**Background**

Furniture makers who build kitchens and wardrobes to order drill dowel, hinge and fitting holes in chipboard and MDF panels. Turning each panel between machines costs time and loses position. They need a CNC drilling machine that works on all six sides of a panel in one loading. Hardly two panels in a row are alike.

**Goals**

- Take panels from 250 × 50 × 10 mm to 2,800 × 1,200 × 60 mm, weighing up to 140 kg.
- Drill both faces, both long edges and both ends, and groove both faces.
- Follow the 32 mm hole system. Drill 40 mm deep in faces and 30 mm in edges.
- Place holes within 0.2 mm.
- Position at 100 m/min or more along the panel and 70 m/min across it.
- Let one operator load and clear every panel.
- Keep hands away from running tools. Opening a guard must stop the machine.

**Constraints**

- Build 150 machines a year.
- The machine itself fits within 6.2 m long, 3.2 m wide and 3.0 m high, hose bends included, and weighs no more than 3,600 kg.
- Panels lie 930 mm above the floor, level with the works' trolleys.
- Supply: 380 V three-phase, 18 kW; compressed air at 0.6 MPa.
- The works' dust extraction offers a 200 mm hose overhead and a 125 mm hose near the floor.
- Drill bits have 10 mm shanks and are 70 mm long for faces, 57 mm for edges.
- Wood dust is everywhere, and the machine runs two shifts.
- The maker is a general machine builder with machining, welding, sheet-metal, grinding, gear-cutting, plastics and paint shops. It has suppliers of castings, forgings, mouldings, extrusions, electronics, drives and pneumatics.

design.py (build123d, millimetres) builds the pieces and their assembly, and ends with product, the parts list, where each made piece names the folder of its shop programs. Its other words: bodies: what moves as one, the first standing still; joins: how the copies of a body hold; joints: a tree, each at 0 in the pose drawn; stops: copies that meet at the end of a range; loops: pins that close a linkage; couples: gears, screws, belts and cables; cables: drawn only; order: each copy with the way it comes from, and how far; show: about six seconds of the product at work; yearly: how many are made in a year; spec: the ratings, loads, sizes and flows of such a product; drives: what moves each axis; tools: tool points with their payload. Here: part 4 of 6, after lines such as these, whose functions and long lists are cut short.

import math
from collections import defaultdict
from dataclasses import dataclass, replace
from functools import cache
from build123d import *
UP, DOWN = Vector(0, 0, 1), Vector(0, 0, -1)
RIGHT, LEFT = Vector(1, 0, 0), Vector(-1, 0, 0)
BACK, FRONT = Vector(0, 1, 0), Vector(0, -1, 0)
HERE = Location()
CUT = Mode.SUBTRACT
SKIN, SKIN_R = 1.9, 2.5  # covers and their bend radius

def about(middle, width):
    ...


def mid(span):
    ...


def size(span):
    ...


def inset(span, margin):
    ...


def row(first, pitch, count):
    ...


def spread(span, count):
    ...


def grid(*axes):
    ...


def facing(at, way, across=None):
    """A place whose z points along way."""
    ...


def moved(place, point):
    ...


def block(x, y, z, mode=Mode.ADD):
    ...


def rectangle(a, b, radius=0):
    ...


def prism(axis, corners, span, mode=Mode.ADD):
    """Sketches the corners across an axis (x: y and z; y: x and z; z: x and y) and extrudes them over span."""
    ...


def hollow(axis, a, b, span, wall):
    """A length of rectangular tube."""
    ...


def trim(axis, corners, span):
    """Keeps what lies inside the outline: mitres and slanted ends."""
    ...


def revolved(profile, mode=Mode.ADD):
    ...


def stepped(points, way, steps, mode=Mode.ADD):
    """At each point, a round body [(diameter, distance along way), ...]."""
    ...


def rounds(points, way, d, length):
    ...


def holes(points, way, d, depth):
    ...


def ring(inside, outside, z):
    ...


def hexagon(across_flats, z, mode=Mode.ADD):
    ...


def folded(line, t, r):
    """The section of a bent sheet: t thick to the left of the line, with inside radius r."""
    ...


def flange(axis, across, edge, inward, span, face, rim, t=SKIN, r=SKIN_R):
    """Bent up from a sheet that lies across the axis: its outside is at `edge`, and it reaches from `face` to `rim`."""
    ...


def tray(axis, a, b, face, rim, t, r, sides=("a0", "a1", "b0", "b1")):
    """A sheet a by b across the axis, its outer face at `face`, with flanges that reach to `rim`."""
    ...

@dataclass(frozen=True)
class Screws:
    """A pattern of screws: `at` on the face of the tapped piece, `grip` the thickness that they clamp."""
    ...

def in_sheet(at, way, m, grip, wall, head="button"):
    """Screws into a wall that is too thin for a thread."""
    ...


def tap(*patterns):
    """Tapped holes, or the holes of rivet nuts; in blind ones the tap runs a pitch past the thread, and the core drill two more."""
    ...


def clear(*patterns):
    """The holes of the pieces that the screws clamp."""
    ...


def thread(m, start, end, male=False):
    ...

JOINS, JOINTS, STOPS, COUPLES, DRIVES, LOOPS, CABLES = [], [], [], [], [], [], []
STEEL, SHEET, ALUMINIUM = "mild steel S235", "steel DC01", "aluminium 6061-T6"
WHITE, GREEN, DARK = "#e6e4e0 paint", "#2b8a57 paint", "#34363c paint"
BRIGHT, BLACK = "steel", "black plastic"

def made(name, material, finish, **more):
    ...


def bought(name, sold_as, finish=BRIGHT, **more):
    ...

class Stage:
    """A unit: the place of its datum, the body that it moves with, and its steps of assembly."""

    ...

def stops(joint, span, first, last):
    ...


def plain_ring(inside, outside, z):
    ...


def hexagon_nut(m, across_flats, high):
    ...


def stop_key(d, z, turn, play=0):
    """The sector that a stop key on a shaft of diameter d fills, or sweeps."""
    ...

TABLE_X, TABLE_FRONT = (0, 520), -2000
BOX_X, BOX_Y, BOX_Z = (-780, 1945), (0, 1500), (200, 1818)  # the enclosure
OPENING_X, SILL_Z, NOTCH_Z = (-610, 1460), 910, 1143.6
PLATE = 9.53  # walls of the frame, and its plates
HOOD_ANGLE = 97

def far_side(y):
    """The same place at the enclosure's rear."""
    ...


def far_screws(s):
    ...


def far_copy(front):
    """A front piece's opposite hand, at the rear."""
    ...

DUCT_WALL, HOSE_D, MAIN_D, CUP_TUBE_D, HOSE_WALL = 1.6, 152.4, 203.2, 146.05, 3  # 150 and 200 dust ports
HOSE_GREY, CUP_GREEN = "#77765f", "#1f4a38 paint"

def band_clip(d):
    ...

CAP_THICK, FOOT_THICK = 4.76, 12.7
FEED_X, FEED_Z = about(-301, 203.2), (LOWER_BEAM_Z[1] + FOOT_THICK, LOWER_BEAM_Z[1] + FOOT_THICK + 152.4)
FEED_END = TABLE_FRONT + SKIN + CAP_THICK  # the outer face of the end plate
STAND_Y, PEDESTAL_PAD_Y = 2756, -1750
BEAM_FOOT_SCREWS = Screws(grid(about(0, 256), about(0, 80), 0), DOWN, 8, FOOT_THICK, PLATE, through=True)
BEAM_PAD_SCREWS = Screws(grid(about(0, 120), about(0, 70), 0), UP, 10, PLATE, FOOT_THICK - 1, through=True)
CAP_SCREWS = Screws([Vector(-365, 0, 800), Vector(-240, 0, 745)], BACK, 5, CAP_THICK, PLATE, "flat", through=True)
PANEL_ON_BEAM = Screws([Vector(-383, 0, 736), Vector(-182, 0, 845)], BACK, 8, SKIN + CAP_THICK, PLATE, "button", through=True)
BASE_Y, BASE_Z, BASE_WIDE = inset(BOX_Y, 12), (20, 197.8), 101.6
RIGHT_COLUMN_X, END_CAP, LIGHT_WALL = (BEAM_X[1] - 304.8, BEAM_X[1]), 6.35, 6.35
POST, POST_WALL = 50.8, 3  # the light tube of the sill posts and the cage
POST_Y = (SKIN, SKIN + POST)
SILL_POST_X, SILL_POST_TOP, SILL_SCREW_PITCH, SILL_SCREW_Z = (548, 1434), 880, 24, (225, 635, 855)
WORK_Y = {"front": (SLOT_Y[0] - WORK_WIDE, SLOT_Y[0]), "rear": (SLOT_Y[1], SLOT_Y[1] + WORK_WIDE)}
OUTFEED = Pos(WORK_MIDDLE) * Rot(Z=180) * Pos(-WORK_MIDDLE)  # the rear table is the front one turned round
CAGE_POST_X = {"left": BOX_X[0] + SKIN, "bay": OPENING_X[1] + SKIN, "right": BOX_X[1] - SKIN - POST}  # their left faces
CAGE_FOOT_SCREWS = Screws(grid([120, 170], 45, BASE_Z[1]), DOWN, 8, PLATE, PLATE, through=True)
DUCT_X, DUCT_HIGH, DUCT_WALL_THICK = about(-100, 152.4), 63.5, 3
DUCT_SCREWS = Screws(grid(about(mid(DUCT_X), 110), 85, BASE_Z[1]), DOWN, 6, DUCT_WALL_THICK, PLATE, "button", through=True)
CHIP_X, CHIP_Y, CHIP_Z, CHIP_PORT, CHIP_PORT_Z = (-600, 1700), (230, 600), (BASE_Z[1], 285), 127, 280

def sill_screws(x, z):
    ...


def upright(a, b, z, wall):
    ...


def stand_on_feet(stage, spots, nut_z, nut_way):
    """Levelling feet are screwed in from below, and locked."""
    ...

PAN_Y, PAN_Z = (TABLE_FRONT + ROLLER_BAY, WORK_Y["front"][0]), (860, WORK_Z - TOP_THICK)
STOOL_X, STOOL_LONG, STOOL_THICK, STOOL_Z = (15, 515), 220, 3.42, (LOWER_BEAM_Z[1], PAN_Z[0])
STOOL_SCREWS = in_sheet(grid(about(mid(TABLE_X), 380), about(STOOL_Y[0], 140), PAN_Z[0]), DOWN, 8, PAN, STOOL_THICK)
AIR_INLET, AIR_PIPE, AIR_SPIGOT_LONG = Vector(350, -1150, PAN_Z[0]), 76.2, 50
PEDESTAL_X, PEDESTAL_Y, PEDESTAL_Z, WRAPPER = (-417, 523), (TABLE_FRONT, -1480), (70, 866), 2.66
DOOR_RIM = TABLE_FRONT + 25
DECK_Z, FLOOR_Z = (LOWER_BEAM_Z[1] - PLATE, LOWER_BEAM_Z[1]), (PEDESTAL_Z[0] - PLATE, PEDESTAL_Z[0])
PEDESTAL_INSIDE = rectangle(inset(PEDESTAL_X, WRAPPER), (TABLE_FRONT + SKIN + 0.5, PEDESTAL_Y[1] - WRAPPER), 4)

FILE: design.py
PEDESTAL_FEET = grid(inset(PEDESTAL_X, 70), (PEDESTAL_Y[0] + 70, PEDESTAL_Y[1] - 240), 0)
LUG, LUG_REACH, TALL_LUG_REACH = (40, PLATE), 40, 171  # from the hole to the welded end
LUG_SCREW = Screws([Vector()], DOWN, 8, SKIN, LUG[1], "button", through=True)
DOOR_LUGS = [facing((424, TABLE_FRONT + SKIN, DECK_Z[1] + TALL_LUG_REACH), FRONT, UP)] + [
    facing((x, TABLE_FRONT + SKIN, FLOOR_Z[1] + LUG_REACH), FRONT, UP) for x in inset(PEDESTAL_X, 130)
]
BADGE_THICK, MIDDLE_X = 4.76, mid(PEDESTAL_X)
BADGE = [(319, 757, 10), (319, 697, 20), (211, 590, 20)]  # half widths and heights
KICK_BADGE = [(241, 285, 20), (290, 110, 10)]
RATING_ON_DOOR, ISOLATOR_AT = Vector(32, TABLE_FRONT, 806), facing((MIDDLE_X, TABLE_FRONT, 520), FRONT)
ISOLATOR_SCREWS, ISOLATOR_RANGE = in_sheet(grid(about(0, 62), about(0, 62), 0), DOWN, 4, 6, SKIN), (0, 90)  # on to off
SHELL_STUD_AT, DOOR_STUD_AT = facing((480, PEDESTAL_Y[1] - WRAPPER, 320), FRONT), facing((400, TABLE_FRONT + SKIN, 400), BACK)
BLOWER_AT, BLOWER_R, BLOWER_OUTLET_Z = Vector(AIR_INLET.X, AIR_INLET.Y - 120, 270), 160, 490
BLOWER_SCREWS = Screws(grid((100, 260), about(BLOWER_AT.Y, 190), FLOOR_Z[1]), DOWN, 8, 8, PLATE, through=True)
FAN_AT, VENT_AT = facing((PEDESTAL_X[0], -1790, 225), LEFT), facing((PEDESTAL_X[0], -1790, 505), LEFT)
FAN_SIZE, FAN_CUTOUT, FAN_DEEP = 255, 223, 95
FAN_SCREWS = in_sheet(grid(about(0, 240), about(0, 240), 0), DOWN, 4, 6, WRAPPER)
GLAND_AT, GLAND_D = facing((470, PEDESTAL_Y[1], 225), BACK), 32
PLUG_D = 110
PLUG_AT = facing((380, -620, PLUG_D / 2), BACK)
BLOWER_WAY, BLOWER_GLAND = Vector(200, PEDESTAL_Y[1], 105), 20
BACKPLATE, BACKPLATE_STANDOFF, BACKPLATE_X, BACKPLATE_Z = 4.76, 16, (-350, 440), (135, 645)
BACKPLATE_Y = PEDESTAL_Y[1] - BACKPLATE_STANDOFF
BACKPLATE_STUDS = grid(inset(BACKPLATE_X, 25), PEDESTAL_Y[1], inset(BACKPLATE_Z, 20))
BACKPLATE_SCREWS = Screws([Vector(p.X, BACKPLATE_Y, p.Z) for p in BACKPLATE_STUDS], BACK, 6, BACKPLATE, 13)
STAND_X, STAND_LONG, STAND_LEG_X, STAND_LEG = (-460, 530), 228.6, (mid(FEED_X), 400), 101.6
STAND_FEET = grid(inset(STAND_X, 40), STAND_Y, 0)


@made("Pedestal shell", SHEET, WHITE)
def make_pedestal_shell():
    (left, right), back = PEDESTAL_X, PEDESTAL_Y[1]
    with BuildPart() as part:
        prism("z", folded([(right, DOOR_RIM + 0.5), (right, back), (left, back), (left, DOOR_RIM + 0.5)], WRAPPER, 3), (PEDESTAL_Z[0], PAN_Z[0] - 2))
        block((left, STOOL_X[0]), (back - 12, back), (DECK_Z[1] + 5, PAN_Z[0]), CUT)
        prism("y", rectangle(inset(DUCT_X, -0.5), (BASE_Z[1], BASE_Z[1] + DUCT_HIGH + 1), 3), (back - WRAPPER, back), CUT)
        for spot in (FAN_AT.position, VENT_AT.position):
            prism("x", rectangle(about(spot.Y, FAN_CUTOUT), about(spot.Z, FAN_CUTOUT), 2), (left, left + WRAPPER), CUT)
        tap(FAN_SCREWS.placed(FAN_AT, VENT_AT))
        holes([GLAND_AT.position], FRONT, GLAND_D + 0.5, WRAPPER)
        holes([BLOWER_WAY], FRONT, BLOWER_GLAND + 0.5, WRAPPER)
        holes(BACKPLATE_STUDS, FRONT, 8.7, WRAPPER)
    return part.part


@made("Pedestal deck", STEEL, WHITE)
def make_pedestal_deck():
    with BuildPart() as part:
        prism("z", PEDESTAL_INSIDE, DECK_Z)
        clear(BEAM_PAD_SCREWS.placed(Pos(mid(FEED_X), PEDESTAL_PAD_Y, DECK_Z[1])))
    return part.part


@made("Pedestal floor", STEEL, WHITE)
def make_pedestal_floor():
    """Its tail carries the blower."""
    (left, right), (front, back), tail = PEDESTAL_X, PEDESTAL_Y, BLOWER_AT.Y + 130
    with BuildPart() as part:
        prism(
            "z",
            [
                (left, front, 5), (right, front, 5), (right, back + 5, 5), (420, back + 5, 10), (420, tail, 10), (60, tail, 10), (60, back + 5, 10),
                (left, back + 5, 5)
            ],
            FLOOR_Z
        )
        holes([p + UP * FLOOR_Z[1] for p in PEDESTAL_FEET], DOWN, 20, PLATE)
        tap(BLOWER_SCREWS)
    return part.part


def lug(reach):
    half, thick = LUG[0] / 2, LUG[1]
    with BuildPart() as part:
        prism("z", [(-reach, -half), (half, -half, 6), (half, half, 6), (-reach, half)], (-thick, 0))
        tap(LUG_SCREW)
    return part.part


@made("Panel lug", STEEL, WHITE)
def make_panel_lug():
    return lug(LUG_REACH)


@made("Tall lug", STEEL, WHITE)
def make_tall_lug():
    return lug(TALL_LUG_REACH)


@made("Pedestal front", SHEET, WHITE)
def make_pedestal_front():
    with BuildPart() as part:
        tray("y", PEDESTAL_X, PEDESTAL_Z, TABLE_FRONT, DOOR_RIM, SKIN, SKIN_R, ("a0", "a1"))
        clear(LUG_SCREW.placed(*DOOR_LUGS), PANEL_ON_BEAM.placed(Pos(Y=FEED_END)))
        holes([ISOLATOR_AT.position], BACK, 56, SKIN)
        tap(ISOLATOR_SCREWS.placed(ISOLATOR_AT))
    return part.part


def badge(half):
    with BuildPart() as part:
        prism("y", [(MIDDLE_X + side * x, z, r) for side in (1, -1) for x, z, r in half[::side]], (TABLE_FRONT - BADGE_THICK, TABLE_FRONT))
    return part.part


@made("Upper badge", STEEL, WHITE)
def make_upper_badge():
    return badge(BADGE)


@made("Lower badge", STEEL, WHITE)
def make_lower_badge():
    return badge(KICK_BADGE)


ISOLATOR = "main isolator, three-pole, 400 V 63 A, lockable"


@bought("Isolator", ISOLATOR, "#d8b820 plastic", grams=330)
def make_isolator():
    with BuildPart() as part:
        prism("z", rectangle(about(0, 80), about(0, 80), 5), (0, ISOLATOR_SCREWS.grip))
        rounds([Vector()], DOWN, 54, 80)
        stepped([Vector(0, 0, ISOLATOR_SCREWS.grip)], DOWN, [(12.1, 0), (12.1, 10), (30.1, 10), (30.1, 20.1)], CUT)
        add(stop_key(30, -9, 20 + size(ISOLATOR_RANGE), 0.05), mode=CUT)
        clear(ISOLATOR_SCREWS)
    return part.part


@bought("Isolator knob", ISOLATOR, "#c0202a plastic", grams=40)
def make_isolator_knob():
    with BuildPart() as part:
        stepped([Vector(0, 0, ISOLATOR_SCREWS.grip)], UP, [(30, -20), (30, -10.1), (12, -10.1), (12, 0.1), (70, 0.1), (68, 14)])
        prism("z", rectangle(about(0, 16), about(0, 66), 6), (ISOLATOR_SCREWS.grip + 14, ISOLATOR_SCREWS.grip + 32))
        add(stop_key(30, -9, 20))
    return part.part


@bought("Blower", "centrifugal blower 380 V 1.1 kW, outlet 76, with inlet guard", "#8a8d90 paint", grams=19000)
def make_blower():
    x, y, z = BLOWER_AT
    with BuildPart() as part:
        block((80, 280), about(y, 220), (FLOOR_Z[1], FLOOR_Z[1] + BLOWER_SCREWS.grip))
        block((120, 240), about(y, 90), (FLOOR_Z[1], z))
        stepped(
            [BLOWER_AT], LEFT,
            [(2 * BLOWER_R - 20, -45), (2 * BLOWER_R, -35), (2 * BLOWER_R, 35), (2 * BLOWER_R - 20, 45), (150, 45), (150, 250), (130, 265)]
        )
        rounds([Vector(x, AIR_INLET.Y, z)], UP, AIR_PIPE, BLOWER_OUTLET_Z - z)
        holes([Vector(x, AIR_INLET.Y, BLOWER_OUTLET_Z)], DOWN, AIR_PIPE - 6, 150)
        holes([BLOWER_AT + RIGHT * 45], LEFT, 110, 12)
        clear(BLOWER_SCREWS)
    return part.part


AIR_HOSE_Z = (BLOWER_OUTLET_Z - 40, PAN_Z[0] - 8)

@bought("Air hose", "polyurethane air hose 76 with wire helix", HOSE_GREY + " plastic", material="TPU", grams=260)
def make_air_hose():
    ribs = [(AIR_PIPE + 2 * HOSE_WALL + 6 * (i % 2), z) for i, z in enumerate(spread(inset(AIR_HOSE_Z, 45), 31))]
    with BuildPart() as part:
        revolved([(AIR_PIPE, AIR_HOSE_Z[0]), (ribs[0][0], AIR_HOSE_Z[0]), *ribs, (ribs[0][0], AIR_HOSE_Z[1]), (AIR_PIPE, AIR_HOSE_Z[1])])
    return part.part


@bought("Hose clip 76", "worm-drive hose clip 70-90", "stainless steel")
def make_hose_clip_76():
    return band_clip(AIR_PIPE + 2 * HOSE_WALL)


def grille(fan):
    with BuildPart() as part:
        prism("z", rectangle(about(0, FAN_SIZE), about(0, FAN_SIZE), 4), (0, FAN_SCREWS.grip))
        prism("z", rectangle(about(0, FAN_CUTOUT - 2), about(0, FAN_CUTOUT - 2), 3), (-FAN_DEEP if fan else -25, 0))
        for x in spread(about(0, 182), 14):
            block(about(x, 8), about(0, 180), (-FAN_DEEP, FAN_SCREWS.grip), CUT)
        clear(FAN_SCREWS)
    return part.part


@bought("Filter fan", "filter fan 255, 24 V 26 W, 230 m3/h", "#b9bab6 plastic", grams=1500)
def make_filter_fan():
    return grille(fan=True)


@bought("Exhaust filter", "exhaust filter 255", "#b9bab6 plastic", grams=550)
def make_exhaust_filter():
    return grille(fan=False)


GLAND_NECK, GLAND_NUT = 12, 7


def gland_thread(d, male):
    return [{"male": male, "d": d, "pitch": 1.5, "from": [0, 0, 0], "to": [0, 0, -GLAND_NECK if male else GLAND_NUT]}]


def gland(d, bore):
    with BuildPart() as part:
        hexagon(1.25 * d, (0, 8))
        stepped([Vector()], UP, [(d, -GLAND_NECK), (d, 8), (1.2 * d, 8), (1.2 * d, 26), (d - 4, 34)])
        holes([Vector(0, 0, 34)], DOWN, bore, 34 + GLAND_NECK)
    return part.part


@bought("Supply gland", "cable gland M32x1.5", BLACK, grams=40, threads=gland_thread(GLAND_D, True))
def make_supply_gland():
    return gland(GLAND_D, 21)


@bought("Supply gland nut", "gland lock nut M32x1.5", BLACK, grams=8, threads=gland_thread(GLAND_D, False))
def make_supply_gland_nut():
    return hexagon_nut(GLAND_D, 1.25 * GLAND_D, GLAND_NUT)


@bought("Mains plug", "mains plug IEC 60309, 3P+N+E, 400 V 63 A", "#c0202a plastic", grams=750)
def make_mains_plug():
    with BuildPart() as part:
        stepped([Vector()], UP, [(40, 0), (52, 4), (52, 40), (84, 70), (84, 165), (PLUG_D, 165), (PLUG_D, 190), (69.5, 190), (69.5, 257)])
        holes([Vector(0, 0, 257)], DOWN, 61.5, 67)
        rounds([Vector(18.25 * math.cos(a), 18.25 * math.sin(a), 190) for a in row(0, math.tau / 5, 5)], UP, 8, 60)
    return part.part


@bought("Blower gland", "cable gland M20x1.5", BLACK, grams=15, threads=gland_thread(BLOWER_GLAND, True))
def make_blower_gland():
    return gland(BLOWER_GLAND, 10)


@bought("Blower gland nut", "gland lock nut M20x1.5", BLACK, grams=4, threads=gland_thread(BLOWER_GLAND, False))
def make_blower_gland_nut():
    return hexagon_nut(BLOWER_GLAND, 1.25 * BLOWER_GLAND, GLAND_NUT)


@made("Cable duct", STEEL, DARK)
def make_cable_duct():
    """Its slanted end opens inside the enclosure."""
    (low, high), start, end = (BASE_Z[1], BASE_Z[1] + DUCT_HIGH), PEDESTAL_Y[1] - 10, 115
    with BuildPart() as part:
        hollow("y", DUCT_X, (low, high), (start, end), DUCT_WALL_THICK)
        trim("x", [(start, low), (end, low), (end - DUCT_HIGH, high), (start, high)], DUCT_X)
        clear(DUCT_SCREWS)
    return part.part


@made("Stand deck", STEEL, WHITE)
def make_stand_deck():
    with BuildPart() as part:
        block(STAND_X, about(STAND_Y, STAND_LONG), DECK_Z)
        tap(BEAM_FOOT_SCREWS.placed(Pos(mid(FEED_X), STAND_Y, DECK_Z[1])))
    return part.part


@made("Stand sole", STEEL, WHITE)
def make_stand_sole():
    with BuildPart() as part:
        block(STAND_X, about(STAND_Y, 127), FLOOR_Z)
        holes([p + UP * FLOOR_Z[1] for p in STAND_FEET], DOWN, 20, PLATE)
    return part.part


@made("Stand leg", STEEL, WHITE)
def make_stand_leg():
    return upright(about(0, STAND_LEG), about(STAND_Y, STAND_LEG), (FLOOR_Z[1], DECK_Z[0]), LIGHT_WALL)


# ---- What the cabinet holds

DEVICE_EAR, BOARD, BOARD_CORNER, BOARD_HOLE, BOARD_STANDOFF = 3, (130, 90, 1.6), 3, 3.2, 12
DEVICES = {  # width, height and depth; then the middles on the backplate, x and z
    "Servo drive": ((60, 170, 160), [(x, 520) for x in row(-280, 66, 7)]),
    "Inverter": ((100, 170, 160), [(220, 520), (330, 520)]),
    "Controller": ((150, 110, 60), [(-120, 350)]),
    "Power supply": ((70, 125, 115), [(-275, 218)]),
    "Safety relay": ((45, 100, 110), [(-210, 218)]),
    "Contactor": ((55, 100, 110), [(20, 218)]),
    "Motor starter": ((45, 120, 100), [(x, 218) for x in row(85, 55, 3)]),
    "Breaker": ((90, 125, 75), [(290, 218)]),
    "Earth bar": ((20, 110, 22), [(375, 218)]),
}
DEVICE_AT = {name: [facing((x, BACKPLATE_Y - BACKPLATE, z), FRONT) for x, z in spots] for name, (_, spots) in DEVICES.items()}
BOARD_AT = [facing((x, BACKPLATE_Y - BOARD_STANDOFF, 350), FRONT) for x in row(60, 145, 3)]
BOARD_SCREWS = Screws(grid(about(0, BOARD[0] - 10), about(0, BOARD[1] - 10), 0), DOWN, 3, BOARD[2], 7.5)


def device_screws(name):
    return Screws(grid(0, about(0, DEVICES[name][0][1] + 14), 0), DOWN, 4, DEVICE_EAR, BACKPLATE, through=True)


def device(name):
    """A case with two fixing ears, and a raised block on its face."""
    wide, high, deep = DEVICES[name][0]
    with BuildPart() as part:
        block(about(0, wide), about(0, high + 26), (0, DEVICE_EAR))
        block(about(0, wide), about(0, high), (0, deep - 10))
        block(about(0, wide - 14), (10 - high / 2, 0), (0, deep))
        clear(device_screws(name))
    return part.part


@bought("Servo drive", "AC servo drive 380 V 1.5 kW, 18 A peak, with brake output and safe torque off", "#3a3d42 plastic", grams=1700)
def make_servo_drive():
    return device("Servo drive")


@bought("Inverter", "frequency inverter 380 V 4 kW, 600 Hz", "#3a3d42 plastic", grams=2400)
def make_inverter():
    return device("Inverter")


@bought("Controller", "eight-axis CNC controller 24 V 15 W, field bus, 16 inputs", "#8a8d90 paint", grams=900)
def make_controller():
    return device("Controller")


@bought("Power supply", "power supply 380 V to 24 V 10 A, with input fuse and current limit", "aluminium", grams=1000)
def make_power_supply():
    return device("Power supply")


@bought("Safety relay", "two-channel safety relay 24 V 2 W", "#d8b820 plastic", grams=300)
def make_safety_relay():
    return device("Safety relay")


@bought("Contactor", "contactor 400 V 50 A, coil 24 V 5 W", "#b9bab6 plastic", grams=900)
def make_contactor():
    return device("Contactor")


@bought("Motor starter", "motor starter 400 V with overload breaker 2.5 to 6.3 A, coil 24 V 5 W", "#b9bab6 plastic", grams=750)
def make_motor_starter():
    return device("Motor starter")


@bought("Breaker", "three-pole circuit breaker 400 V 40 A", "#b9bab6 plastic", grams=950)
def make_breaker():
    return device("Breaker")


@bought("Earth bar", "earth terminal bar, 12 ways", "brass", grams=110)
def make_earth_bar():
    return device("Earth bar")


@made("Valve board", "FR4", "green")
def make_valve_board():
    """Sixteen 24 V outputs behind a fuse and two shift registers."""
    with BuildPart() as part:
        prism("z", rectangle(about(0, BOARD[0]), about(0, BOARD[1]), BOARD_CORNER), (0, BOARD[2]))
        holes(BOARD_SCREWS.at, UP, BOARD_HOLE, BOARD[2])
    return part.part


@bought("Board standoff", f"STANDOFF M3x{BOARD_STANDOFF}")
def make_board_standoff():
    return plain_ring(3, 4.2, (0, BOARD_STANDOFF))


@bought("Backplate standoff", f"STANDOFF M6x{BACKPLATE_STANDOFF}")
def make_backplate_standoff():
    return plain_ring(6, 8.7, (0, BACKPLATE_STANDOFF))


@made("Backplate", STEEL, "zinc steel")
def make_backplate():
    with BuildPart() as part:
        prism("y", rectangle(BACKPLATE_X, BACKPLATE_Z, 5), (BACKPLATE_Y - BACKPLATE, BACKPLATE_Y))
        prism("y", rectangle(inset(DUCT_X, -4), (BASE_Z[1] - 4, BASE_Z[1] + DUCT_HIGH + 4), 8), (BACKPLATE_Y - BACKPLATE, BACKPLATE_Y), CUT)
        clear(BACKPLATE_SCREWS)
        tap(*[device_screws(name).placed(*places) for name, places in DEVICE_AT.items()])
        holes([Vector(p.X, BACKPLATE_Y, p.Z) for p in BOARD_SCREWS.placed(*BOARD_AT).at], FRONT, 4.2, BACKPLATE)
    return part.part


def fit_supports(machine):
    pedestal, shell_set = Stage("pedestal"), Stage("pedestal weldment")
    floor = shell_set.put("Pedestal floor")
    shell = shell_set.put("Pedestal shell", travel=20, weld=floor)
    deck = shell_set.put("Pedestal deck", HERE, FRONT, 520, weld=shell)
    shell_set.put("Table stool", travel=20, weld=deck)
    shell_set.put("Tall lug", DOOR_LUGS[0], FRONT, 20, weld=deck)
    shell_set.put("Panel lug", DOOR_LUGS[1:], FRONT, 20, weld=floor)
    shell_set.put("Earth stud", SHELL_STUD_AT, FRONT, 520, weld=shell)
    pedestal.group(shell_set)
    pedestal.rivet("Pedestal shell", FAN_SCREWS.placed(FAN_AT, VENT_AT))
    pedestal.put("Backplate standoff", [facing(p, FRONT) for p in BACKPLATE_STUDS], BACK, 20, press=shell)
    stand_on_feet(pedestal, PEDESTAL_FEET, FLOOR_Z[0], DOWN)
    controls = Stage("controls")
    plate = controls.put("Backplate")
    controls.put("Board standoff", [facing((p.X, BACKPLATE_Y, p.Z), FRONT) for p in BOARD_SCREWS.placed(*BOARD_AT).at], BACK, 20, press=plate)
    controls.put("Valve board", BOARD_AT, FRONT, 20)
    controls.screw(BOARD_SCREWS.placed(*BOARD_AT))
    for name, places in DEVICE_AT.items():
        controls.put(name, places, FRONT, 20)
        controls.screw(device_screws(name).placed(*places))
    pedestal.group(controls, FRONT, 520)
    pedestal.screw(BACKPLATE_SCREWS)
    pedestal.put("Filter fan", FAN_AT, LEFT, FAN_DEEP + 10)
    pedestal.put("Exhaust filter", VENT_AT, LEFT, 30)
    pedestal.screw(FAN_SCREWS.placed(FAN_AT, VENT_AT))
    for name, place in (("Supply gland", GLAND_AT), ("Blower gland", facing(BLOWER_WAY, BACK))):
        pedestal.put(name, place, BACK, 20)
        pedestal.put(name + " nut", place * Pos(Z=-WRAPPER - GLAND_NUT), FRONT, 20)
    blower = pedestal.put("Blower", travel=20)
    pedestal.screw(BLOWER_SCREWS)
    hose_set = Stage("air hose", Pos(AIR_INLET.X, AIR_INLET.Y, 0))
    hose = hose_set.put("Air hose", press=blower)
    hose_set.put("Hose clip 76", Pos(Z=AIR_HOSE_Z[0] + 12), DOWN, 30, clamp=hose)
    hose_set.put("Hose clip 76", Pos(Z=AIR_HOSE_Z[1] - 24), UP, 30, clamp=hose)
    pedestal.group(hose_set, UP, 50)
    machine.put("Cable duct", HERE, FRONT, 150)
    machine.screw(DUCT_SCREWS)
    machine.group(pedestal, FRONT, 60)
    stand, welded = Stage("rear stand"), Stage("rear stand weldment")
    top = welded.put("Stand deck", travel=20, weld=welded.put("Stand leg", grid(STAND_LEG_X, 0, 0), UP, 20, weld=welded.put("Stand sole")))
    welded.put("Table stool", OUTFEED, UP, 20, weld=top)
    stand.group(welded)
    stand_on_feet(stand, STAND_FEET, FLOOR_Z[0], DOWN)
    machine.group(stand, BACK, 60)
    machine.rivet("Table stool", STOOL_SCREWS)
    return hose


def fit_pedestal_front(machine):
    door, welded = Stage("pedestal front"), Stage("pedestal front weldment")
    sheet = welded.put("Pedestal front")
    for name in ("Upper badge", "Lower badge"):  # plug welds from behind
        welded.put(name, HERE, FRONT, 20, weld=sheet)
    welded.put("Earth stud", DOOR_STUD_AT, BACK, 20, weld=sheet)
    door.group(welded)
    door.rivet("Pedestal front", ISOLATOR_SCREWS.placed(ISOLATOR_AT))
    door.put("Rating plate", RATING_ON_DOOR, FRONT, 20, glue=sheet)
    switch, knob = door.unit([("Isolator", None), ("Isolator knob", "isolator")], ISOLATOR_AT, FRONT, 90)
    door.screw(ISOLATOR_SCREWS.placed(ISOLATOR_AT))
    door.joint("isolator", "hinge", "frame", ISOLATOR_AT.position, FRONT, ISOLATOR_RANGE, holds_by=[knob, switch])
    stops("isolator", ISOLATOR_RANGE, [knob, switch], [knob, switch])
    machine.group(door, FRONT, 100)
    machine.screw(LUG_SCREW.placed(*DOOR_LUGS), PANEL_ON_BEAM.placed(Pos(Y=FEED_END)))


# ======== Enclosure: a welded cage

RETURN, SEAM, CAGE_FOOT = 45, 1, (200, 70)  # how far the panels' flanges reach back
CAGE_Z, RAIL_Z = (BASE_Z[1] + PLATE, BOX_Z[1]), [(360, 360 + POST), (BOX_Z[1] - POST, BOX_Z[1])]
POST_X = {name: (x, x + POST) for name, x in CAGE_POST_X.items()}
JAMB_X, LEG_RIGHT_X = (OPENING_X[0] - SKIN - POST, OPENING_X[0] - SKIN), -730
OUTRIGGER_X, OUTRIGGER_Z, OUTRIGGER_WALL = (POST_X["left"][1], -380), (NOTCH_Z - 101.6, NOTCH_Z), 4.76
LOW_PANEL_TOP, CHAMFER = 660, (1820, 315)  # where the bay's cut corner meets its bottom and its side
STRIP_WIDE, STRIP_Z, STRIP_CHAMFER, STRIP_SCREW_Z = 135, (1180, 1830), 25, (1250, 1740)
SIDE_Y = (RETURN + SEAM, mid(BOX_Y) - SEAM)
HOOD, HOOD_X, HOOD_Y, HOOD_Z = 2.28, (-635, 1445), (-43, -3), (1170, BOX_Z[1])
WINDOW_WIDE, WINDOW_Z, MULLION = 824, (1290, 1670), 52  # two panes, which fit the router
WINDOW_X = about(mid(HOOD_X), WINDOW_WIDE + MULLION)  # their middles
PIVOT, HINGE_X, HINGE_LONG, HINGE_LEAF, HINGE_KNUCKLE = Vector(0, -1, BOX_Z[1] + 6), (-400, 405, 1210), 80, 3, 10
HOOD_OPEN = Pos(PIVOT) * Rot(X=-HOOD_ANGLE) * Pos(-PIVOT)
HINGE_SCREWS = in_sheet(grid(about(0, 50), mid(POST_Y), BOX_Z[1]), DOWN, 6, HINGE_LEAF, POST_WALL)
LEAF_SCREWS = in_sheet(grid(about(0, 50), -24, BOX_Z[1]), DOWN, 6, HINGE_LEAF, HOOD)
HINGES = [Pos(X=x) for x in HINGE_X]
STRUT_BASE, STRUT_TIP, STRUT_STUD, STRUT_EYE = Vector(0, mid(POST_Y), 1465), Vector(0, 15, 1720), 40, 10
STRUT_X = (OPENING_X[0] + STRUT_STUD, OPENING_X[1] - STRUT_STUD)  # the middles of their eyes
STRUT_REACH = moved(HOOD_OPEN, STRUT_TIP) - STRUT_BASE
STRUT_STROKE = STRUT_REACH.length - (STRUT_TIP - STRUT_BASE).length
STAND_OFF, STUD_THREAD, STRUT_BOSS = 5, 9.5, 38.1
EYE_TO_LUG = STRUT_EYE / 2 + 0.1 + STAND_OFF
STRUT_BOSS_LONG, STRUT_BOSS_Z = SKIN + STRUT_STUD - EYE_TO_LUG, about(STRUT_BASE.Z, STRUT_BOSS + 4)  # and its notch in the panel
HOOD_LUG, PANE, PANE_LAP = PLATE, 5, 25
SWITCH_X, SWITCH_SIZE, SWITCH_GAP, MAGNET_LUG = -300, (88, 25, 13), 4, 6.35  # the switch is made up to a gap of 8
SWITCH_SCREWS = in_sheet(grid(about(SWITCH_X, 70), mid(POST_Y), RAIL_Z[1][0]), UP, 4, SWITCH_SIZE[2], POST_WALL, "cap")
MAGNET_AT = Vector(SWITCH_X, mid(POST_Y) - SWITCH_SIZE[1] - SWITCH_GAP, RAIL_Z[1][0] - SWITCH_SIZE[2] - 2)
MAGNET_SCREWS = Screws(grid(about(SWITCH_X, 70), MAGNET_AT.Y, MAGNET_AT.Z), DOWN, 4, SWITCH_SIZE[2], MAGNET_LUG, "sunk", through=True)
REAR_PANEL_Z = (NOTCH_Z, BOX_Z[1])
CABLE_WAY, ARM_FLANGE_X, ARM_ROOT = 30, (-725, -560), Vector(-646, POST_Y[0] - PLATE, mid(OUTRIGGER_Z))
ARM_SCREWS = Screws(grid(inset(ARM_FLANGE_X, 16), POST_Y[0], about(ARM_ROOT.Z, 56)), FRONT, 8, OUTRIGGER_WALL, PLATE, through=True)
COVER, COVER_LINE = 2.28, [(17, 1014), (17, OUTRIGGER_Z[0]), (-525, OUTRIGGER_Z[0]), (-584, 993), (-642, 977), (-642, 905)]
COVER_SCREWS = in_sheet(grid((-500, -420), mid(POST_Y), OUTRIGGER_Z[0]), UP, 6, COVER, OUTRIGGER_WALL)
AIR_UNIT_AT, GREASE_PUMP_AT = facing((BOX_X[0], 1150, 700), LEFT), facing((BOX_X[0], 1330, 1000), LEFT)
SERVICE_WAY = Vector(95, 20, 0)
SERVICE_SCREWS = in_sheet(grid(about(0, 130), about(0, 50), 0), DOWN, 5, 3, SKIN)


def skin_screws(at, way, layers=1):
    return in_sheet(at, way, 5, layers * SKIN, POST_WALL)


def flange_screws(x, way, heights, layers=1):
    return skin_screws(grid(x, mid(POST_Y), heights), way, layers)


STRIP_SCREWS = {"left": flange_screws(POST_X["left"][0], RIGHT, STRIP_SCREW_Z, 2), "right": flange_screws(POST_X["right"][1], LEFT, STRIP_SCREW_Z, 2)}
CORNER_SCREWS = {"left": flange_screws(POST_X["left"][0], RIGHT, [720, 1100]), "right": flange_screws(POST_X["right"][1], LEFT, [470, 820])}
JAMB_SCREWS, BAY_SCREWS = flange_screws(JAMB_X[1], LEFT, [1260, 1700]), flange_screws(POST_X["bay"][0], RIGHT, [980, 1330, 1700])
LOW_CORNER_SCREWS = flange_screws(POST_X["left"][0], RIGHT, [260, 600])
LEFT_SILL_SCREWS = sill_screws(SILL_POST_X[0] - SILL_SCREW_PITCH / 2, SILL_SCREW_Z[:2])
RIGHT_SILL_SCREWS = sill_screws([x + SILL_SCREW_PITCH / 2 for x in SILL_POST_X], SILL_SCREW_Z[::2])
REAR_PANEL_SCREWS = skin_screws(grid(spread(inset(OPENING_X, 60), 5), far_side(POST_Y[0]), [NOTCH_Z + POST / 2, mid(RAIL_Z[1])]), FRONT)
REAR_SHIFT = Pos(Y=far_side(POST_Y[1]) - POST_Y[0])
SIDE_SHIFT = Pos(Y=far_side(SIDE_Y[1]) - SIDE_Y[0])


def side_screws(x, way, heights=tuple(map(mid, RAIL_Z))):
    return skin_screws(grid(x, spread(inset(SIDE_Y, 50), 3), heights), way)


def cage_tube(axis, a, b, span, *patterns):
    with BuildPart() as part:
        hollow(axis, a, b, span, POST_WALL)
        tap(*patterns)
    return part.part


def only(s, z):
    """The screws of a pattern that lie at one height."""
    return replace(s, at=[p for p in s.at if z[0] < p.Z < z[1]])


UNDER_REAR_PANEL = (NOTCH_Z, NOTCH_Z + POST)
CAGE_NUTS = {
    "Left post": [STRIP_SCREWS["left"], CORNER_SCREWS["left"], LOW_CORNER_SCREWS],
    "Bay post": [BAY_SCREWS],
    "Right post": [STRIP_SCREWS["right"], CORNER_SCREWS["right"]],
    "Jamb": [JAMB_SCREWS],
    "Front header": [HINGE_SCREWS.placed(*HINGES), SWITCH_SCREWS],
    "Rear header": [only(REAR_PANEL_SCREWS, RAIL_Z[1])],
    "Rear rail": [only(REAR_PANEL_SCREWS, UNDER_REAR_PANEL)],
    "Side rail": [side_screws(-POST / 2, RIGHT, 0).placed(HERE, SIDE_SHIFT).placed(Pos(Y=-mid(BOX_Y)))],
    "Front outrigger": [COVER_SCREWS],
    "Rear outrigger": [COVER_SCREWS],
}


@made("Left post", STEEL, WHITE)
def make_left_post():
    return cage_tube("z", POST_X["left"], POST_Y, CAGE_Z, *CAGE_NUTS["Left post"])


@made("Bay post", STEEL, WHITE)
def make_bay_post():
    return cage_tube("z", POST_X["bay"], POST_Y, CAGE_Z, *CAGE_NUTS["Bay post"])


@made("Right post", STEEL, WHITE)
def make_right_post():
    return cage_tube("z", POST_X["right"], POST_Y, (RAIL_Z[0][0], CAGE_Z[1]), *CAGE_NUTS["Right post"])


@made("Jamb", STEEL, WHITE)
def make_jamb():
    return cage_tube("z", JAMB_X, POST_Y, (NOTCH_Z, RAIL_Z[1][0]), *CAGE_NUTS["Jamb"])


@made("Front header", STEEL, WHITE)
def make_front_header():
    return cage_tube("x", POST_Y, RAIL_Z[1], (POST_X["left"][1], POST_X["bay"][0]), *CAGE_NUTS["Front header"])


@made("Rear header", STEEL, WHITE)
def make_rear_header():
    return cage_tube("x", far_side(POST_Y), RAIL_Z[1], (POST_X["left"][1], POST_X["bay"][0]), *CAGE_NUTS["Rear header"])


@made("Rear rail", STEEL, WHITE)
def make_rear_rail():
    return cage_tube("x", far_side(POST_Y), UNDER_REAR_PANEL, (JAMB_X[1], POST_X["bay"][0]), *CAGE_NUTS["Rear rail"])


@made("Bay rail", STEEL, WHITE)
def make_bay_rail():
    return cage_tube("x", POST_Y, about(0, POST), (POST_X["bay"][1], POST_X["right"][0]))


@made("Side rail", STEEL, WHITE)
def make_side_rail():
    return cage_tube("y", about(0, POST), about(0, POST), about(0, size(BOX_Y) - 2 * POST_Y[1]), *CAGE_NUTS["Side rail"])


def outrigger(arm):
    with BuildPart() as part:
        hollow("x", POST_Y, OUTRIGGER_Z, OUTRIGGER_X, OUTRIGGER_WALL)
        tap(COVER_SCREWS)
        if arm:
            clear(ARM_SCREWS)
            holes([p + BACK * POST for p in ARM_SCREWS.at], FRONT, 16, OUTRIGGER_WALL)  # for the screws' heads and their key
            holes([ARM_ROOT], BACK, CABLE_WAY, PLATE + POST)
    return part.part


@made("Front outrigger", STEEL, WHITE)
def make_front_outrigger():
    return outrigger(arm=True)


@made("Rear outrigger", STEEL, WHITE)
def make_rear_outrigger():
    return outrigger(arm=False)


@made("Cage foot", STEEL, WHITE)
def make_cage_foot():
    with BuildPart() as part:
        prism("z", rectangle((0, CAGE_FOOT[0]), (POST_Y[0], POST_Y[0] + CAGE_FOOT[1]), 5), (BASE_Z[1], CAGE_Z[0]))
        clear(CAGE_FOOT_SCREWS)
    return part.part


BEND = SKIN + SKIN_R


def bay_panel(reveals):
    left, right, (low, high) = OPENING_X[1], BOX_X[1], BOX_Z
    with BuildPart() as part:
        prism("y", [(left + BEND, low), (CHAMFER[0], low), (right - BEND, CHAMFER[1]), (right - BEND, high), (left + BEND, high)], (0, SKIN))
        for z in reveals:
            flange("y", "x", left, 1, z, 0, RETURN)
        flange("y", "x", right, -1, (CHAMFER[1], high), 0, RETURN)
        clear(BAY_SCREWS, CORNER_SCREWS["right"], STRIP_SCREWS["right"])
    return part.part


def post_panel(reveals):
    left, right, low, high = BOX_X[0], OPENING_X[0], LOW_PANEL_TOP + 2 * SEAM, BOX_Z[1]
    with BuildPart() as part:
        prism(
            "y",
            [
                (left + BEND, low), (LEG_RIGHT_X, low), (LEG_RIGHT_X, NOTCH_Z + SEAM, 3), (right - BEND, NOTCH_Z + SEAM), (right - BEND, high),
                (left + BEND, high)
            ],
            (0, SKIN)
        )
        flange("y", "x", left, 1, (low, high), 0, RETURN)
        for z in reveals:
            flange("y", "x", right, -1, z, 0, RETURN)
        clear(JAMB_SCREWS, CORNER_SCREWS["left"], STRIP_SCREWS["left"])
    return part.part


UNDER_HEADER, OVER_REAR_RAIL = RAIL_Z[1][0] - SEAM, NOTCH_Z + POST + SEAM


@made("Front bay panel", SHEET, WHITE)
def make_front_bay_panel():
    return bay_panel([(BOX_Z[0], STRUT_BOSS_Z[0]), (STRUT_BOSS_Z[1], UNDER_HEADER)])


@made("Rear bay panel", SHEET, WHITE)
def make_rear_bay_panel():
    return far_copy(bay_panel([(BOX_Z[0], NOTCH_Z - SEAM), (OVER_REAR_RAIL, UNDER_HEADER)]))


@made("Front post panel", SHEET, WHITE)
def make_front_post_panel():
    return post_panel([(NOTCH_Z + SEAM, STRUT_BOSS_Z[0]), (STRUT_BOSS_Z[1], UNDER_HEADER)])


@made("Rear post panel", SHEET, WHITE)
def make_rear_post_panel():
    return far_copy(post_panel([(OVER_REAR_RAIL, UNDER_HEADER)]))


def left_apron(duct):
    left, right, low, high = BOX_X[0], SILL_POST_X[0] - SEAM / 2, BOX_Z[0], LOW_PANEL_TOP
    with BuildPart() as part:
        prism("y", rectangle((left + BEND, right), (low, high - BEND)), (0, SKIN))
        flange("y", "x", left, 1, (low, high - BEND), 0, RETURN)
        flange("y", "z", high, -1, (POST_X["left"][1] + 3, right - POST / 2 - 3), 0, RETURN)
        clear(LOW_CORNER_SCREWS, LEFT_SILL_SCREWS)
        if duct:
            prism("y", rectangle(inset(DUCT_X, -1), (low - 10, BASE_Z[1] + DUCT_HIGH + 1), 3), (0, SKIN), CUT)
    return part.part


@made("Front left apron", SHEET, WHITE)
def make_front_left_apron():
    return left_apron(duct=True)


@made("Rear left apron", SHEET, WHITE)
def make_rear_left_apron():
    return far_copy(left_apron(duct=False))


APRON_X = about(mid(SILL_POST_X) + SILL_SCREW_PITCH / 2, size(SILL_POST_X) + SILL_SCREW_PITCH - SEAM)


@made("Right apron", SHEET, WHITE)
def make_right_apron():
    with BuildPart() as part:
        tray("y", APRON_X, (BOX_Z[0], SILL_Z), 0, WORK_Y["front"][0] - 2, SKIN, SKIN_R, ("b1",))
        clear(RIGHT_SILL_SCREWS)
    return part.part


def strip(side):
    edge, inward = (BOX_X[0] - SKIN, 1) if side == "left" else (BOX_X[1] + SKIN, -1)
    (low, high), bend, inner = STRIP_Z, edge + inward * BEND, edge + inward * STRIP_WIDE
    with BuildPart() as part:
        prism("y", [(bend, low), (inner, low), (inner, high), (bend + inward * STRIP_CHAMFER, high), (bend, high - STRIP_CHAMFER)], (-SKIN, 0))
        flange("y", "x", edge, inward, (low, high - STRIP_CHAMFER), -SKIN, RETURN)
        clear(STRIP_SCREWS[side])
    return part.part


@made("Left strip", SHEET, GREEN)
def make_left_strip():
    return strip("left")


@made("Right strip", SHEET, GREEN)
def make_right_strip():
    return strip("right")


def left_side(*ports):
    with BuildPart() as part:
        prism("x", rectangle((SIDE_Y[0], SIDE_Y[1] - BEND), BOX_Z), (BOX_X[0], BOX_X[0] + SKIN))
        flange("x", "y", SIDE_Y[1], -1, (RAIL_Z[0][1] + 3, RAIL_Z[1][0] - 3), BOX_X[0], BOX_X[0] + 22)
        clear(side_screws(POST_X["left"][0], RIGHT))
        for spot, d in ports:
            holes([spot], RIGHT, d, SKIN)
    return part.part


@made("Front left side", SHEET, WHITE)
def make_front_left_side():
    return left_side((Vector(BOX_X[0], mid(CHIP_Y), CHIP_PORT_Z), CHIP_PORT + 4))


@made("Rear left side", SHEET, WHITE)
def make_rear_left_side():
    with BuildPart() as part:
        add(far_copy(left_side()))
        tap(SERVICE_SCREWS.placed(AIR_UNIT_AT, GREASE_PUMP_AT))
        holes([moved(place, SERVICE_WAY) for place in (AIR_UNIT_AT, GREASE_PUMP_AT)], RIGHT, CABLE_WAY, SKIN)
    return part.part


@made("Right side", SHEET, WHITE)
def make_right_side():
    right = BOX_X[1]
    with BuildPart() as part:
        prism("y", folded([(CHAMFER[0], BOX_Z[0]), (right, CHAMFER[1]), (right, BOX_Z[1])], SKIN, SKIN_R), SIDE_Y)
        clear(side_screws(POST_X["right"][1], LEFT))
    return part.part


@made("Rear panel", SHEET, WHITE)
def make_rear_panel():
    y = (BOX_Y[1] - SKIN, BOX_Y[1])
    with BuildPart() as part:
        prism("y", rectangle(inset(OPENING_X, SEAM), (REAR_PANEL_Z[0] + SEAM, REAR_PANEL_Z[1]), 2), y)
        for x in WINDOW_X:
            prism("y", rectangle(about(x, WINDOW_WIDE), WINDOW_Z, 30), y, CUT)
        clear(REAR_PANEL_SCREWS)
    return part.part


@made("Hood", SHEET, WHITE)
def make_hood():
    with BuildPart() as part:
        tray("y", HOOD_X, HOOD_Z, *HOOD_Y, HOOD, SKIN_R)
        for x in WINDOW_X:
            prism("y", rectangle(about(x, WINDOW_WIDE), WINDOW_Z, 30), HOOD_Y, CUT)
        tap(LEAF_SCREWS.placed(*HINGES))
    return part.part


@made("Window", "PC", "clear")
def make_window():
    """Bonded from inside with elastic glazing tape, so that a blow presses it onto the sheet."""
    with BuildPart() as part:
        prism("y", rectangle(about(0, WINDOW_WIDE + 2 * PANE_LAP), inset(WINDOW_Z, -PANE_LAP), 40), (0, PANE))
    return part.part


@made("Hood lug", STEEL, WHITE)
def make_hood_lug():
    _, y, z = STRUT_TIP
    with BuildPart() as part:
        prism("x", [(HOOD_Y[0] + HOOD, z - 45), (y + 13, z - 13, 8), (y + 13, z + 13, 8), (HOOD_Y[0] + HOOD, z + 45)], (0, HOOD_LUG))
        holes([STRUT_TIP], RIGHT, 8, HOOD_LUG)
    return part.part


HINGE, STRUT = "butt hinge 80 x 90, steel", "gas strut 8/19, 380 long, stroke 130, 450 N, with eyes"


def hinge_half(leaf_y, knuckles, screws):
    with BuildPart() as part:
        block(about(0, HINGE_LONG), leaf_y, (BOX_Z[1], BOX_Z[1] + HINGE_LEAF))
        holes([PIVOT + LEFT * HINGE_LONG], RIGHT, 2 * (PIVOT.Z - BOX_Z[1]) + 3, 2 * HINGE_LONG)
        for x in knuckles:
            rounds([PIVOT + RIGHT * x[0]], RIGHT, HINGE_KNUCKLE, size(x))
            block(x, (PIVOT.Y, mid(leaf_y) / 2), (BOX_Z[1], BOX_Z[1] + HINGE_LEAF))
        clear(screws)
    return part.part


@bought("Hinge", HINGE, "zinc steel")
def make_hinge():
    with BuildPart() as part:
        add(hinge_half((PIVOT.Y, 46), [(-HINGE_LONG / 2, -20), (20, HINGE_LONG / 2)], HINGE_SCREWS))
        rounds([PIVOT + LEFT * HINGE_LONG / 2], RIGHT, 5, HINGE_LONG)
    return part.part


@bought("Hinge leaf", HINGE, "zinc steel")
def make_hinge_leaf():
    with BuildPart() as part:
        add(hinge_half((HOOD_Y[0] + 3, PIVOT.Y), [about(0, 39.8)], LEAF_SCREWS))
        holes([PIVOT + LEFT * HINGE_LONG / 2], RIGHT, 5.1, HINGE_LONG)
    return part.part


STRUT_BARREL = (22, 180)  # from its own eye


def strut_eye(z):
    rounds([Vector(-STRUT_EYE / 2, 0, z)], RIGHT, 20, STRUT_EYE)
    holes([Vector(-STRUT_EYE / 2, 0, z)], RIGHT, 8.1, STRUT_EYE)


@bought("Strut barrel", STRUT, "black paint", grams=190)
def make_strut_barrel():
    with BuildPart() as part:
        stepped([Vector()], UP, [(8, 6), (8, STRUT_BARREL[0]), (19, STRUT_BARREL[0]), (19, STRUT_BARREL[1])])
        strut_eye(0)
        stepped([Vector(0, 0, STRUT_BARREL[1])], DOWN, [(8.06, 0), (8.06, 14), (16, 14), (16, 31 + STRUT_STROKE)], CUT)
    return part.part


@bought("Strut rod", STRUT, "blackened steel")
def make_strut_rod():
    piston = STRUT_BARREL[1] - 14
    with BuildPart() as part:
        stepped([Vector()], UP, [(15.94, piston - 12), (15.94, piston), (8, piston), (8, STRUT_REACH.length - 6)])
        strut_eye(STRUT_REACH.length)
    return part.part


@bought("Strut stud", "gas strut pivot stud 8, M8, 5 stand-off", "zinc steel", threads=[thread(8, (0, 0, 0), (0, 0, -STUD_THREAD), True)])
def make_strut_stud():
    """Its journal takes a strut's eye, which an E-clip keeps on."""
    end = STAND_OFF + STRUT_EYE + 0.2
    with BuildPart() as part:
        hexagon(13, (0, STAND_OFF))
        stepped([Vector()], UP, [(8, -STUD_THREAD), (8, end), (6, end), (6, end + 0.75), (8, end + 0.75), (8, end + 3)])
    return part.part


@made("Strut boss", STEEL, WHITE)
def make_strut_boss():
    """It spreads a strut's push over the width of the post."""
    with BuildPart() as part:
        block(about(0, STRUT_BOSS), about(0, STRUT_BOSS), (0, STRUT_BOSS_LONG))
        tap(Screws([Vector(0, 0, STRUT_BOSS_LONG)], DOWN, 8, 0, STUD_THREAD + 3))
    return part.part


@bought("E-clip", "DIN6799 6")
def make_e_clip():
    with BuildPart() as part:
        ring(6, 12, (0, 0.7))
        block((0, 7), about(0, 5.3), (0, 0.7), CUT)
    return part.part


@bought("Hood bumper", "FOOT 16x3")
def make_hood_bumper():
    with BuildPart() as part:
        stepped([Vector()], DOWN, [(16, 0), (16, 1), (13.4, 3)])
    return part.part


def switch_half(y, floor, screws):
    wide, deep, high = SWITCH_SIZE
    with BuildPart() as part:
        prism("z", rectangle(about(SWITCH_X, wide), about(y, deep), 3), (floor, floor + high))
        clear(screws)
    return part.part


@bought("Hood switch", "non-contact safety switch 24 V, two channels", "#d8b820 plastic", grams=60)
def make_hood_switch():
    return switch_half(mid(POST_Y), RAIL_Z[1][0] - SWITCH_SIZE[2], SWITCH_SCREWS)


@bought("Hood magnet", "coded magnet for the hood's interlock", "#d8b820 plastic", grams=50)
def make_hood_magnet():
    return switch_half(MAGNET_AT.Y, MAGNET_AT.Z, MAGNET_SCREWS)


@made("Magnet lug", STEEL, WHITE)
def make_magnet_lug():
    (left, right), root, tip = about(SWITCH_X, SWITCH_SIZE[0] + 8), HOOD_Y[0] + HOOD, MAGNET_AT.Y + SWITCH_SIZE[1] / 2
    with BuildPart() as part:
        prism("z", [(left, root), (right, root), (right, tip, 5), (left, tip, 5)], (MAGNET_AT.Z - MAGNET_LUG, MAGNET_AT.Z))
        tap(MAGNET_SCREWS)
    return part.part


def grommet(wall):
    bore, flange_d, lip = CABLE_WAY - 5, CABLE_WAY + 6, CABLE_WAY + 2
    with BuildPart() as part:
        revolved(
            [(bore, 2), (flange_d, 2), (flange_d, 0), (CABLE_WAY, 0), (CABLE_WAY, -wall), (lip, -wall), (CABLE_WAY - 1, -wall - 3), (bore, -wall - 3)]
        )
    return part.part


@bought("Panel grommet", "open grommet for a 30 hole in 2 mm", "black rubber", material="rubber EPDM")
def make_panel_grommet():
    return grommet(SKIN)


@bought("Arm grommet", "open grommet for a 30 hole in 5 mm", "black rubber", material="rubber EPDM")
def make_arm_grommet():
    return grommet(OUTRIGGER_WALL)


def service_bracket():
    block(about(0, 150), about(0, 70), (0, SERVICE_SCREWS.grip))
    clear(SERVICE_SCREWS)


@bought("Air unit", "filter regulator G1/2 with pressure switch 24 V and dump valve", "#8a8d90 paint", grams=1300)
def make_air_unit():
    with BuildPart() as part:
        service_bracket()
        block(about(0, 100), about(0, 56), (0, 70))
        stepped([Vector(-22, 0, 40)], BACK, [(40, -80), (40, 28), (48, 28), (48, 120), (24, 135)])
        rounds([Vector(25, 0, 70)], UP, 42, 18)
    return part.part


@bought("Grease pump", "electric grease pump 24 V 30 W, 1 litre, with timer and fuse", "#8a8d90 paint", grams=2300)
def make_grease_pump():
    with BuildPart() as part:
        service_bracket()
        block(about(0, 105), (-35, 60), (0, 125))
        stepped([Vector(0, 0, 68)], FRONT, [(100, 0), (100, 190), (80, 200)])
    return part.part


@made("Front beam cover", SHEET, WHITE)
def make_front_beam_cover():
    with BuildPart() as part:
        prism("y", folded(COVER_LINE, COVER, SKIN_R), (FEED_END, POST_Y[1]))
        clear(COVER_SCREWS)
    return part.part


@made("Rear beam cover", SHEET, WHITE)
def make_rear_beam_cover():
    return far_copy(make_front_beam_cover())


@made("Cover cap", STEEL, GREEN)
def make_cover_cap():
    tab = [(-410, COVER_LINE[-1][1], 3), (-410, 715, 6), (-160, 715, 6), (-160, 870, 3), (-21, 870, 3), (-21, COVER_LINE[0][1], 3)]
    with BuildPart() as part:
        prism("y", [(x, z, 4) for x, z in COVER_LINE] + tab, (-CAP_THICK, 0))
        clear(CAP_SCREWS, PANEL_ON_BEAM)
    return part.part


def fit_hood(machine):
    shut = Stage("hood", HOOD_OPEN, "hood")
    welded = Stage("hood weldment", HOOD_OPEN, "hood")
    hood = welded.put("Hood")
    welded.put("Hood lug", [Pos(X=STRUT_X[0] - EYE_TO_LUG - HOOD_LUG), Pos(X=STRUT_X[1] + EYE_TO_LUG)], BACK, 20, weld=hood)
    welded.put("Magnet lug", HERE, BACK, 20, weld=hood)
    shut.group(welded)
    shut.rivet("Hood", LEAF_SCREWS.placed(*HINGES))
    shut.put("Window", grid(WINDOW_X, HOOD_Y[0] + HOOD, 0), BACK, 70, glue=hood)
    shut.put("Hood magnet", HERE, BACK, 40)
    shut.screw(MAGNET_SCREWS, then=[BACK * 40])
    for place in HINGES:
        shut.unit([("Hinge", "frame", HOOD_OPEN.inverse()), ("Hinge leaf", "hood")], place, UP, 20)
    shut.screw(LEAF_SCREWS.placed(*HINGES))
    machine.group(shut, UP, 40)
    machine.screw(HINGE_SCREWS.placed(*HINGES))
    tip = moved(HOOD_OPEN, STRUT_TIP)
    for side, x, way in zip(("left", "right"), STRUT_X, (RIGHT, LEFT)):
        barrel_body, rod_body, across = f"{side} strut", f"{side} strut rod", RIGHT * x
        pivots = {"frame": STRUT_BASE + across, "hood": tip + across}
        studs = {body: machine.put("Strut stud", facing(spot - way * EYE_TO_LUG, way), way, 14, body) for body, spot in pivots.items()}
        barrel, rod = machine.unit(
            [("Strut barrel", barrel_body), ("Strut rod", rod_body)], facing(STRUT_BASE + across, STRUT_REACH.normalized(), RIGHT), way, 20
        )
        for body, spot in pivots.items():
            machine.put("E-clip", facing(spot + way * (STRUT_EYE / 2 + 0.12), way), FRONT, 12, body, snap=studs[body])
        machine.joint(barrel_body, "hinge", "frame", STRUT_BASE + across, RIGHT)
        machine.joint(rod_body, "slide", barrel_body, STRUT_BASE + across, STRUT_REACH.normalized())
        LOOPS.append({"between": [rod_body, "hood"], "at": list(tip + across), "axis": list(RIGHT)})
    bumper = machine.put("Hood bumper", facing((HOOD_X[0] + 1, 0, HOOD_Z[0] + 40), BACK), FRONT, 10, glue="Front post panel-1")
    machine.joint("hood", "hinge", "frame", PIVOT + RIGHT * mid(HOOD_X), RIGHT, (0, HOOD_ANGLE), holds_by=[rod, barrel])
    stops("hood", (0, HOOD_ANGLE), [rod, barrel], [hood, bumper])

def weld_cage():
    cage, posts = Stage("cage"), {}
    turned_over = Pos(0, mid(BOX_Y), BASE_Z[1] + PLATE / 2) * Rot(X=180) * Pos(0, -mid(BOX_Y), -BASE_Z[1] - PLATE / 2)
    for end, shift, foot in (("Front", HERE, HERE), ("Rear", REAR_SHIFT, turned_over)):
        face = Stage(f"{end.lower()} cage") if end == "Rear" else cage
        left = face.put("Left post", shift)
        face.put("Cage foot", Pos(X=CAGE_POST_X["left"]) * foot, DOWN, 20, weld=left)
        arm = face.put(f"{end} outrigger", shift, RIGHT, 20, weld=left)
        jamb = face.put("Jamb", shift, UP, 20, weld=arm)
        beams = [face.put(f"{end} header", travel=20, weld=[left, jamb])]
        if end == "Rear":
            beams.append(face.put("Rear rail", HERE, RIGHT, 20, weld=jamb))
        bay = face.put("Bay post", shift, RIGHT, 20, weld=beams)
        face.put("Cage foot", Pos(X=CAGE_POST_X["bay"]) * foot, DOWN, 20, weld=bay)
        right = face.put("Right post", shift, RIGHT, 20, weld=face.put("Bay rail", [shift * Pos(Z=mid(z)) for z in RAIL_Z], RIGHT, 20, weld=bay))
        if end == "Front":
            for post, x, way in ((jamb, JAMB_X[1], RIGHT), (bay, POST_X["bay"][0], LEFT)):
                cage.put("Strut boss", facing(STRUT_BASE + RIGHT * x, way), way, 20, weld=post)
            for name, post, turn in (("left", left, 0), ("right", right, 180)):
                posts[name] = cage.put("Side rail", [Pos(mid(POST_X[name]), mid(BOX_Y), mid(z)) * Rot(Z=turn) for z in RAIL_Z], BACK, 20, weld=post)
        else:
            JOINS.extend([post, rail_copy, "weld"] for name, post in (("left", left), ("right", right)) for rail_copy in posts[name])
            cage.group(face, BACK, 20)
    for piece, patterns in CAGE_NUTS.items():
        cage.rivet(piece, *patterns)
    return cage


def clad(machine):
    turned_round = lambda x: Pos(x, mid(BOX_Y), 0) * Rot(Z=180) * Pos(-x, -mid(BOX_Y), 0)
    for end, way, screws in (("Front", FRONT, lambda s: s), ("Rear", BACK, far_screws)):
        machine.put(f"{end} left apron", HERE, way, 60)
        machine.screw(screws(LOW_CORNER_SCREWS), screws(LEFT_SILL_SCREWS))
        machine.put(f"{end} bay panel", HERE, way, 60)
        machine.screw(screws(BAY_SCREWS), screws(CORNER_SCREWS["right"]))
        machine.put("Right apron", HERE if end == "Front" else turned_round(mid(APRON_X)), way, 70)
        machine.screw(screws(RIGHT_SILL_SCREWS))
        machine.put(f"{end} post panel", HERE, way, 60)
        machine.screw(screws(JAMB_SCREWS), screws(CORNER_SCREWS["left"]))
        for side in STRIP_SCREWS:
            machine.put(f"{side.capitalize()} strip", HERE if end == "Front" else turned_round(mid(BOX_X)), way, 60)
        machine.screw(*[screws(s) for s in STRIP_SCREWS.values()])
        machine.put(f"{end} left side", HERE, LEFT, 80)
    machine.put("Right side", [HERE, SIDE_SHIFT], RIGHT, 150)
    machine.screw(*[side_screws(x, way).placed(HERE, SIDE_SHIFT) for x, way in ((POST_X["left"][0], RIGHT), (POST_X["right"][1], LEFT))])
    rear = Stage("rear panel")
    rear.put("Window", grid(WINDOW_X, BOX_Y[1] - SKIN - PANE, 0), FRONT, 10, glue=rear.put("Rear panel"))
    machine.group(rear, BACK, 30)
    machine.screw(REAR_PANEL_SCREWS)
    machine.rivet("Rear left side", SERVICE_SCREWS.placed(AIR_UNIT_AT, GREASE_PUMP_AT))
    machine.put("Panel grommet", [place * Pos(SERVICE_WAY) for place in (AIR_UNIT_AT, GREASE_PUMP_AT)], LEFT, 10)
    machine.put("Arm grommet", facing((ARM_ROOT.X, POST_Y[1], ARM_ROOT.Z), BACK), BACK, 12)
    machine.put("Air unit", AIR_UNIT_AT, LEFT, 20)
    machine.put("Grease pump", GREASE_PUMP_AT, LEFT, 20)
    machine.put("Hood switch", HERE, DOWN, 20)
    machine.screw(SERVICE_SCREWS.placed(AIR_UNIT_AT, GREASE_PUMP_AT), SWITCH_SCREWS)


def fit_beam_covers(machine):
    for end, y, way in (("Front", FEED_END, FRONT), ("Rear", far_side(FEED_END) + CAP_THICK, BACK)):
        cover = Stage(f"{end.lower()} beam cover")
        cover.put("Cover cap", Pos(Y=y), way, 20, weld=cover.put(f"{end} beam cover"))
        machine.group(cover, way, 70)
    machine.screw(COVER_SCREWS, far_screws(COVER_SCREWS), then=[DOWN * 200])
    machine.screw(CAP_SCREWS.placed(Pos(Y=FEED_END)), far_screws(replace(PANEL_ON_BEAM, grip=CAP_THICK).placed(Pos(Y=FEED_END))))


# ======== Console: its datum is on the swivel's axis, in the floor

ARM, ARM_WALL, ARM_ANGLE, SWIVEL_AXIS_Y = (63.5, 88.9), 4.76, 30, -965
ARM_LONG = (ARM_ROOT.Y - SWIVEL_AXIS_Y) / math.cos(math.radians(ARM_ANGLE))
ARM_AT = Pos(ARM_ROOT) * Rot(Z=ARM_ANGLE) * Pos(Y=-ARM_LONG)  # at the swivel; the arm runs along its y
CONSOLE_AT = Pos(ARM_AT.position.X, SWIVEL_AXIS_Y, 0)
KNUCKLE, KNUCKLE_TANG, SWIVEL_SPIGOT, SWIVEL_RANGE = 100, 70, 60, (-90, 0)
CONSOLE_X, CONSOLE_Y, CONSOLE_Z, CONSOLE = (-48.1, 50), about(0, 430), (1171, 1666), 2.66
SHELF_X, SHELF_Z = (CONSOLE_X[0], 205), (1145, CONSOLE_Z[0])
SCREEN_Y, SCREEN_Z, SCREEN_BEZEL, SCREEN_LAP = about(0, 370), (1358, 1625), 8, 18
BUTTON_BOX_Z, BUTTON_BOX_X, BUTTON_SHEET = (1229, 1340), CONSOLE_X[1] + 28, 1.52
BUTTON_AT = {
    name: facing((BUTTON_BOX_X, y, mid(BUTTON_BOX_Z)), RIGHT)
    for name, y in (("Power lamp", -130), ("Start button", -60), ("Pause button", 10), ("Stop button", 120))
}
KEYBOARD_X = about(mid((BUTTON_BOX_X, SHELF_X[1])) - 10, 130)
BUTTON_THREAD = {"d": 22, "pitch": 1, "from": [0, 0, 0], "to": [0, 0, -14]}
TANG_SCREWS = Screws(grid(ARM[0] / 2 - ARM_WALL, [KNUCKLE / 2 + 20, KNUCKLE / 2 + 50], 18), LEFT, 8, ARM_WALL, 13, "button")
SHELF_SCREWS = Screws(grid(about(0, 60), about(0, 60), SHELF_Z[0]), DOWN, 5, CONSOLE, 6, "button", through=True)
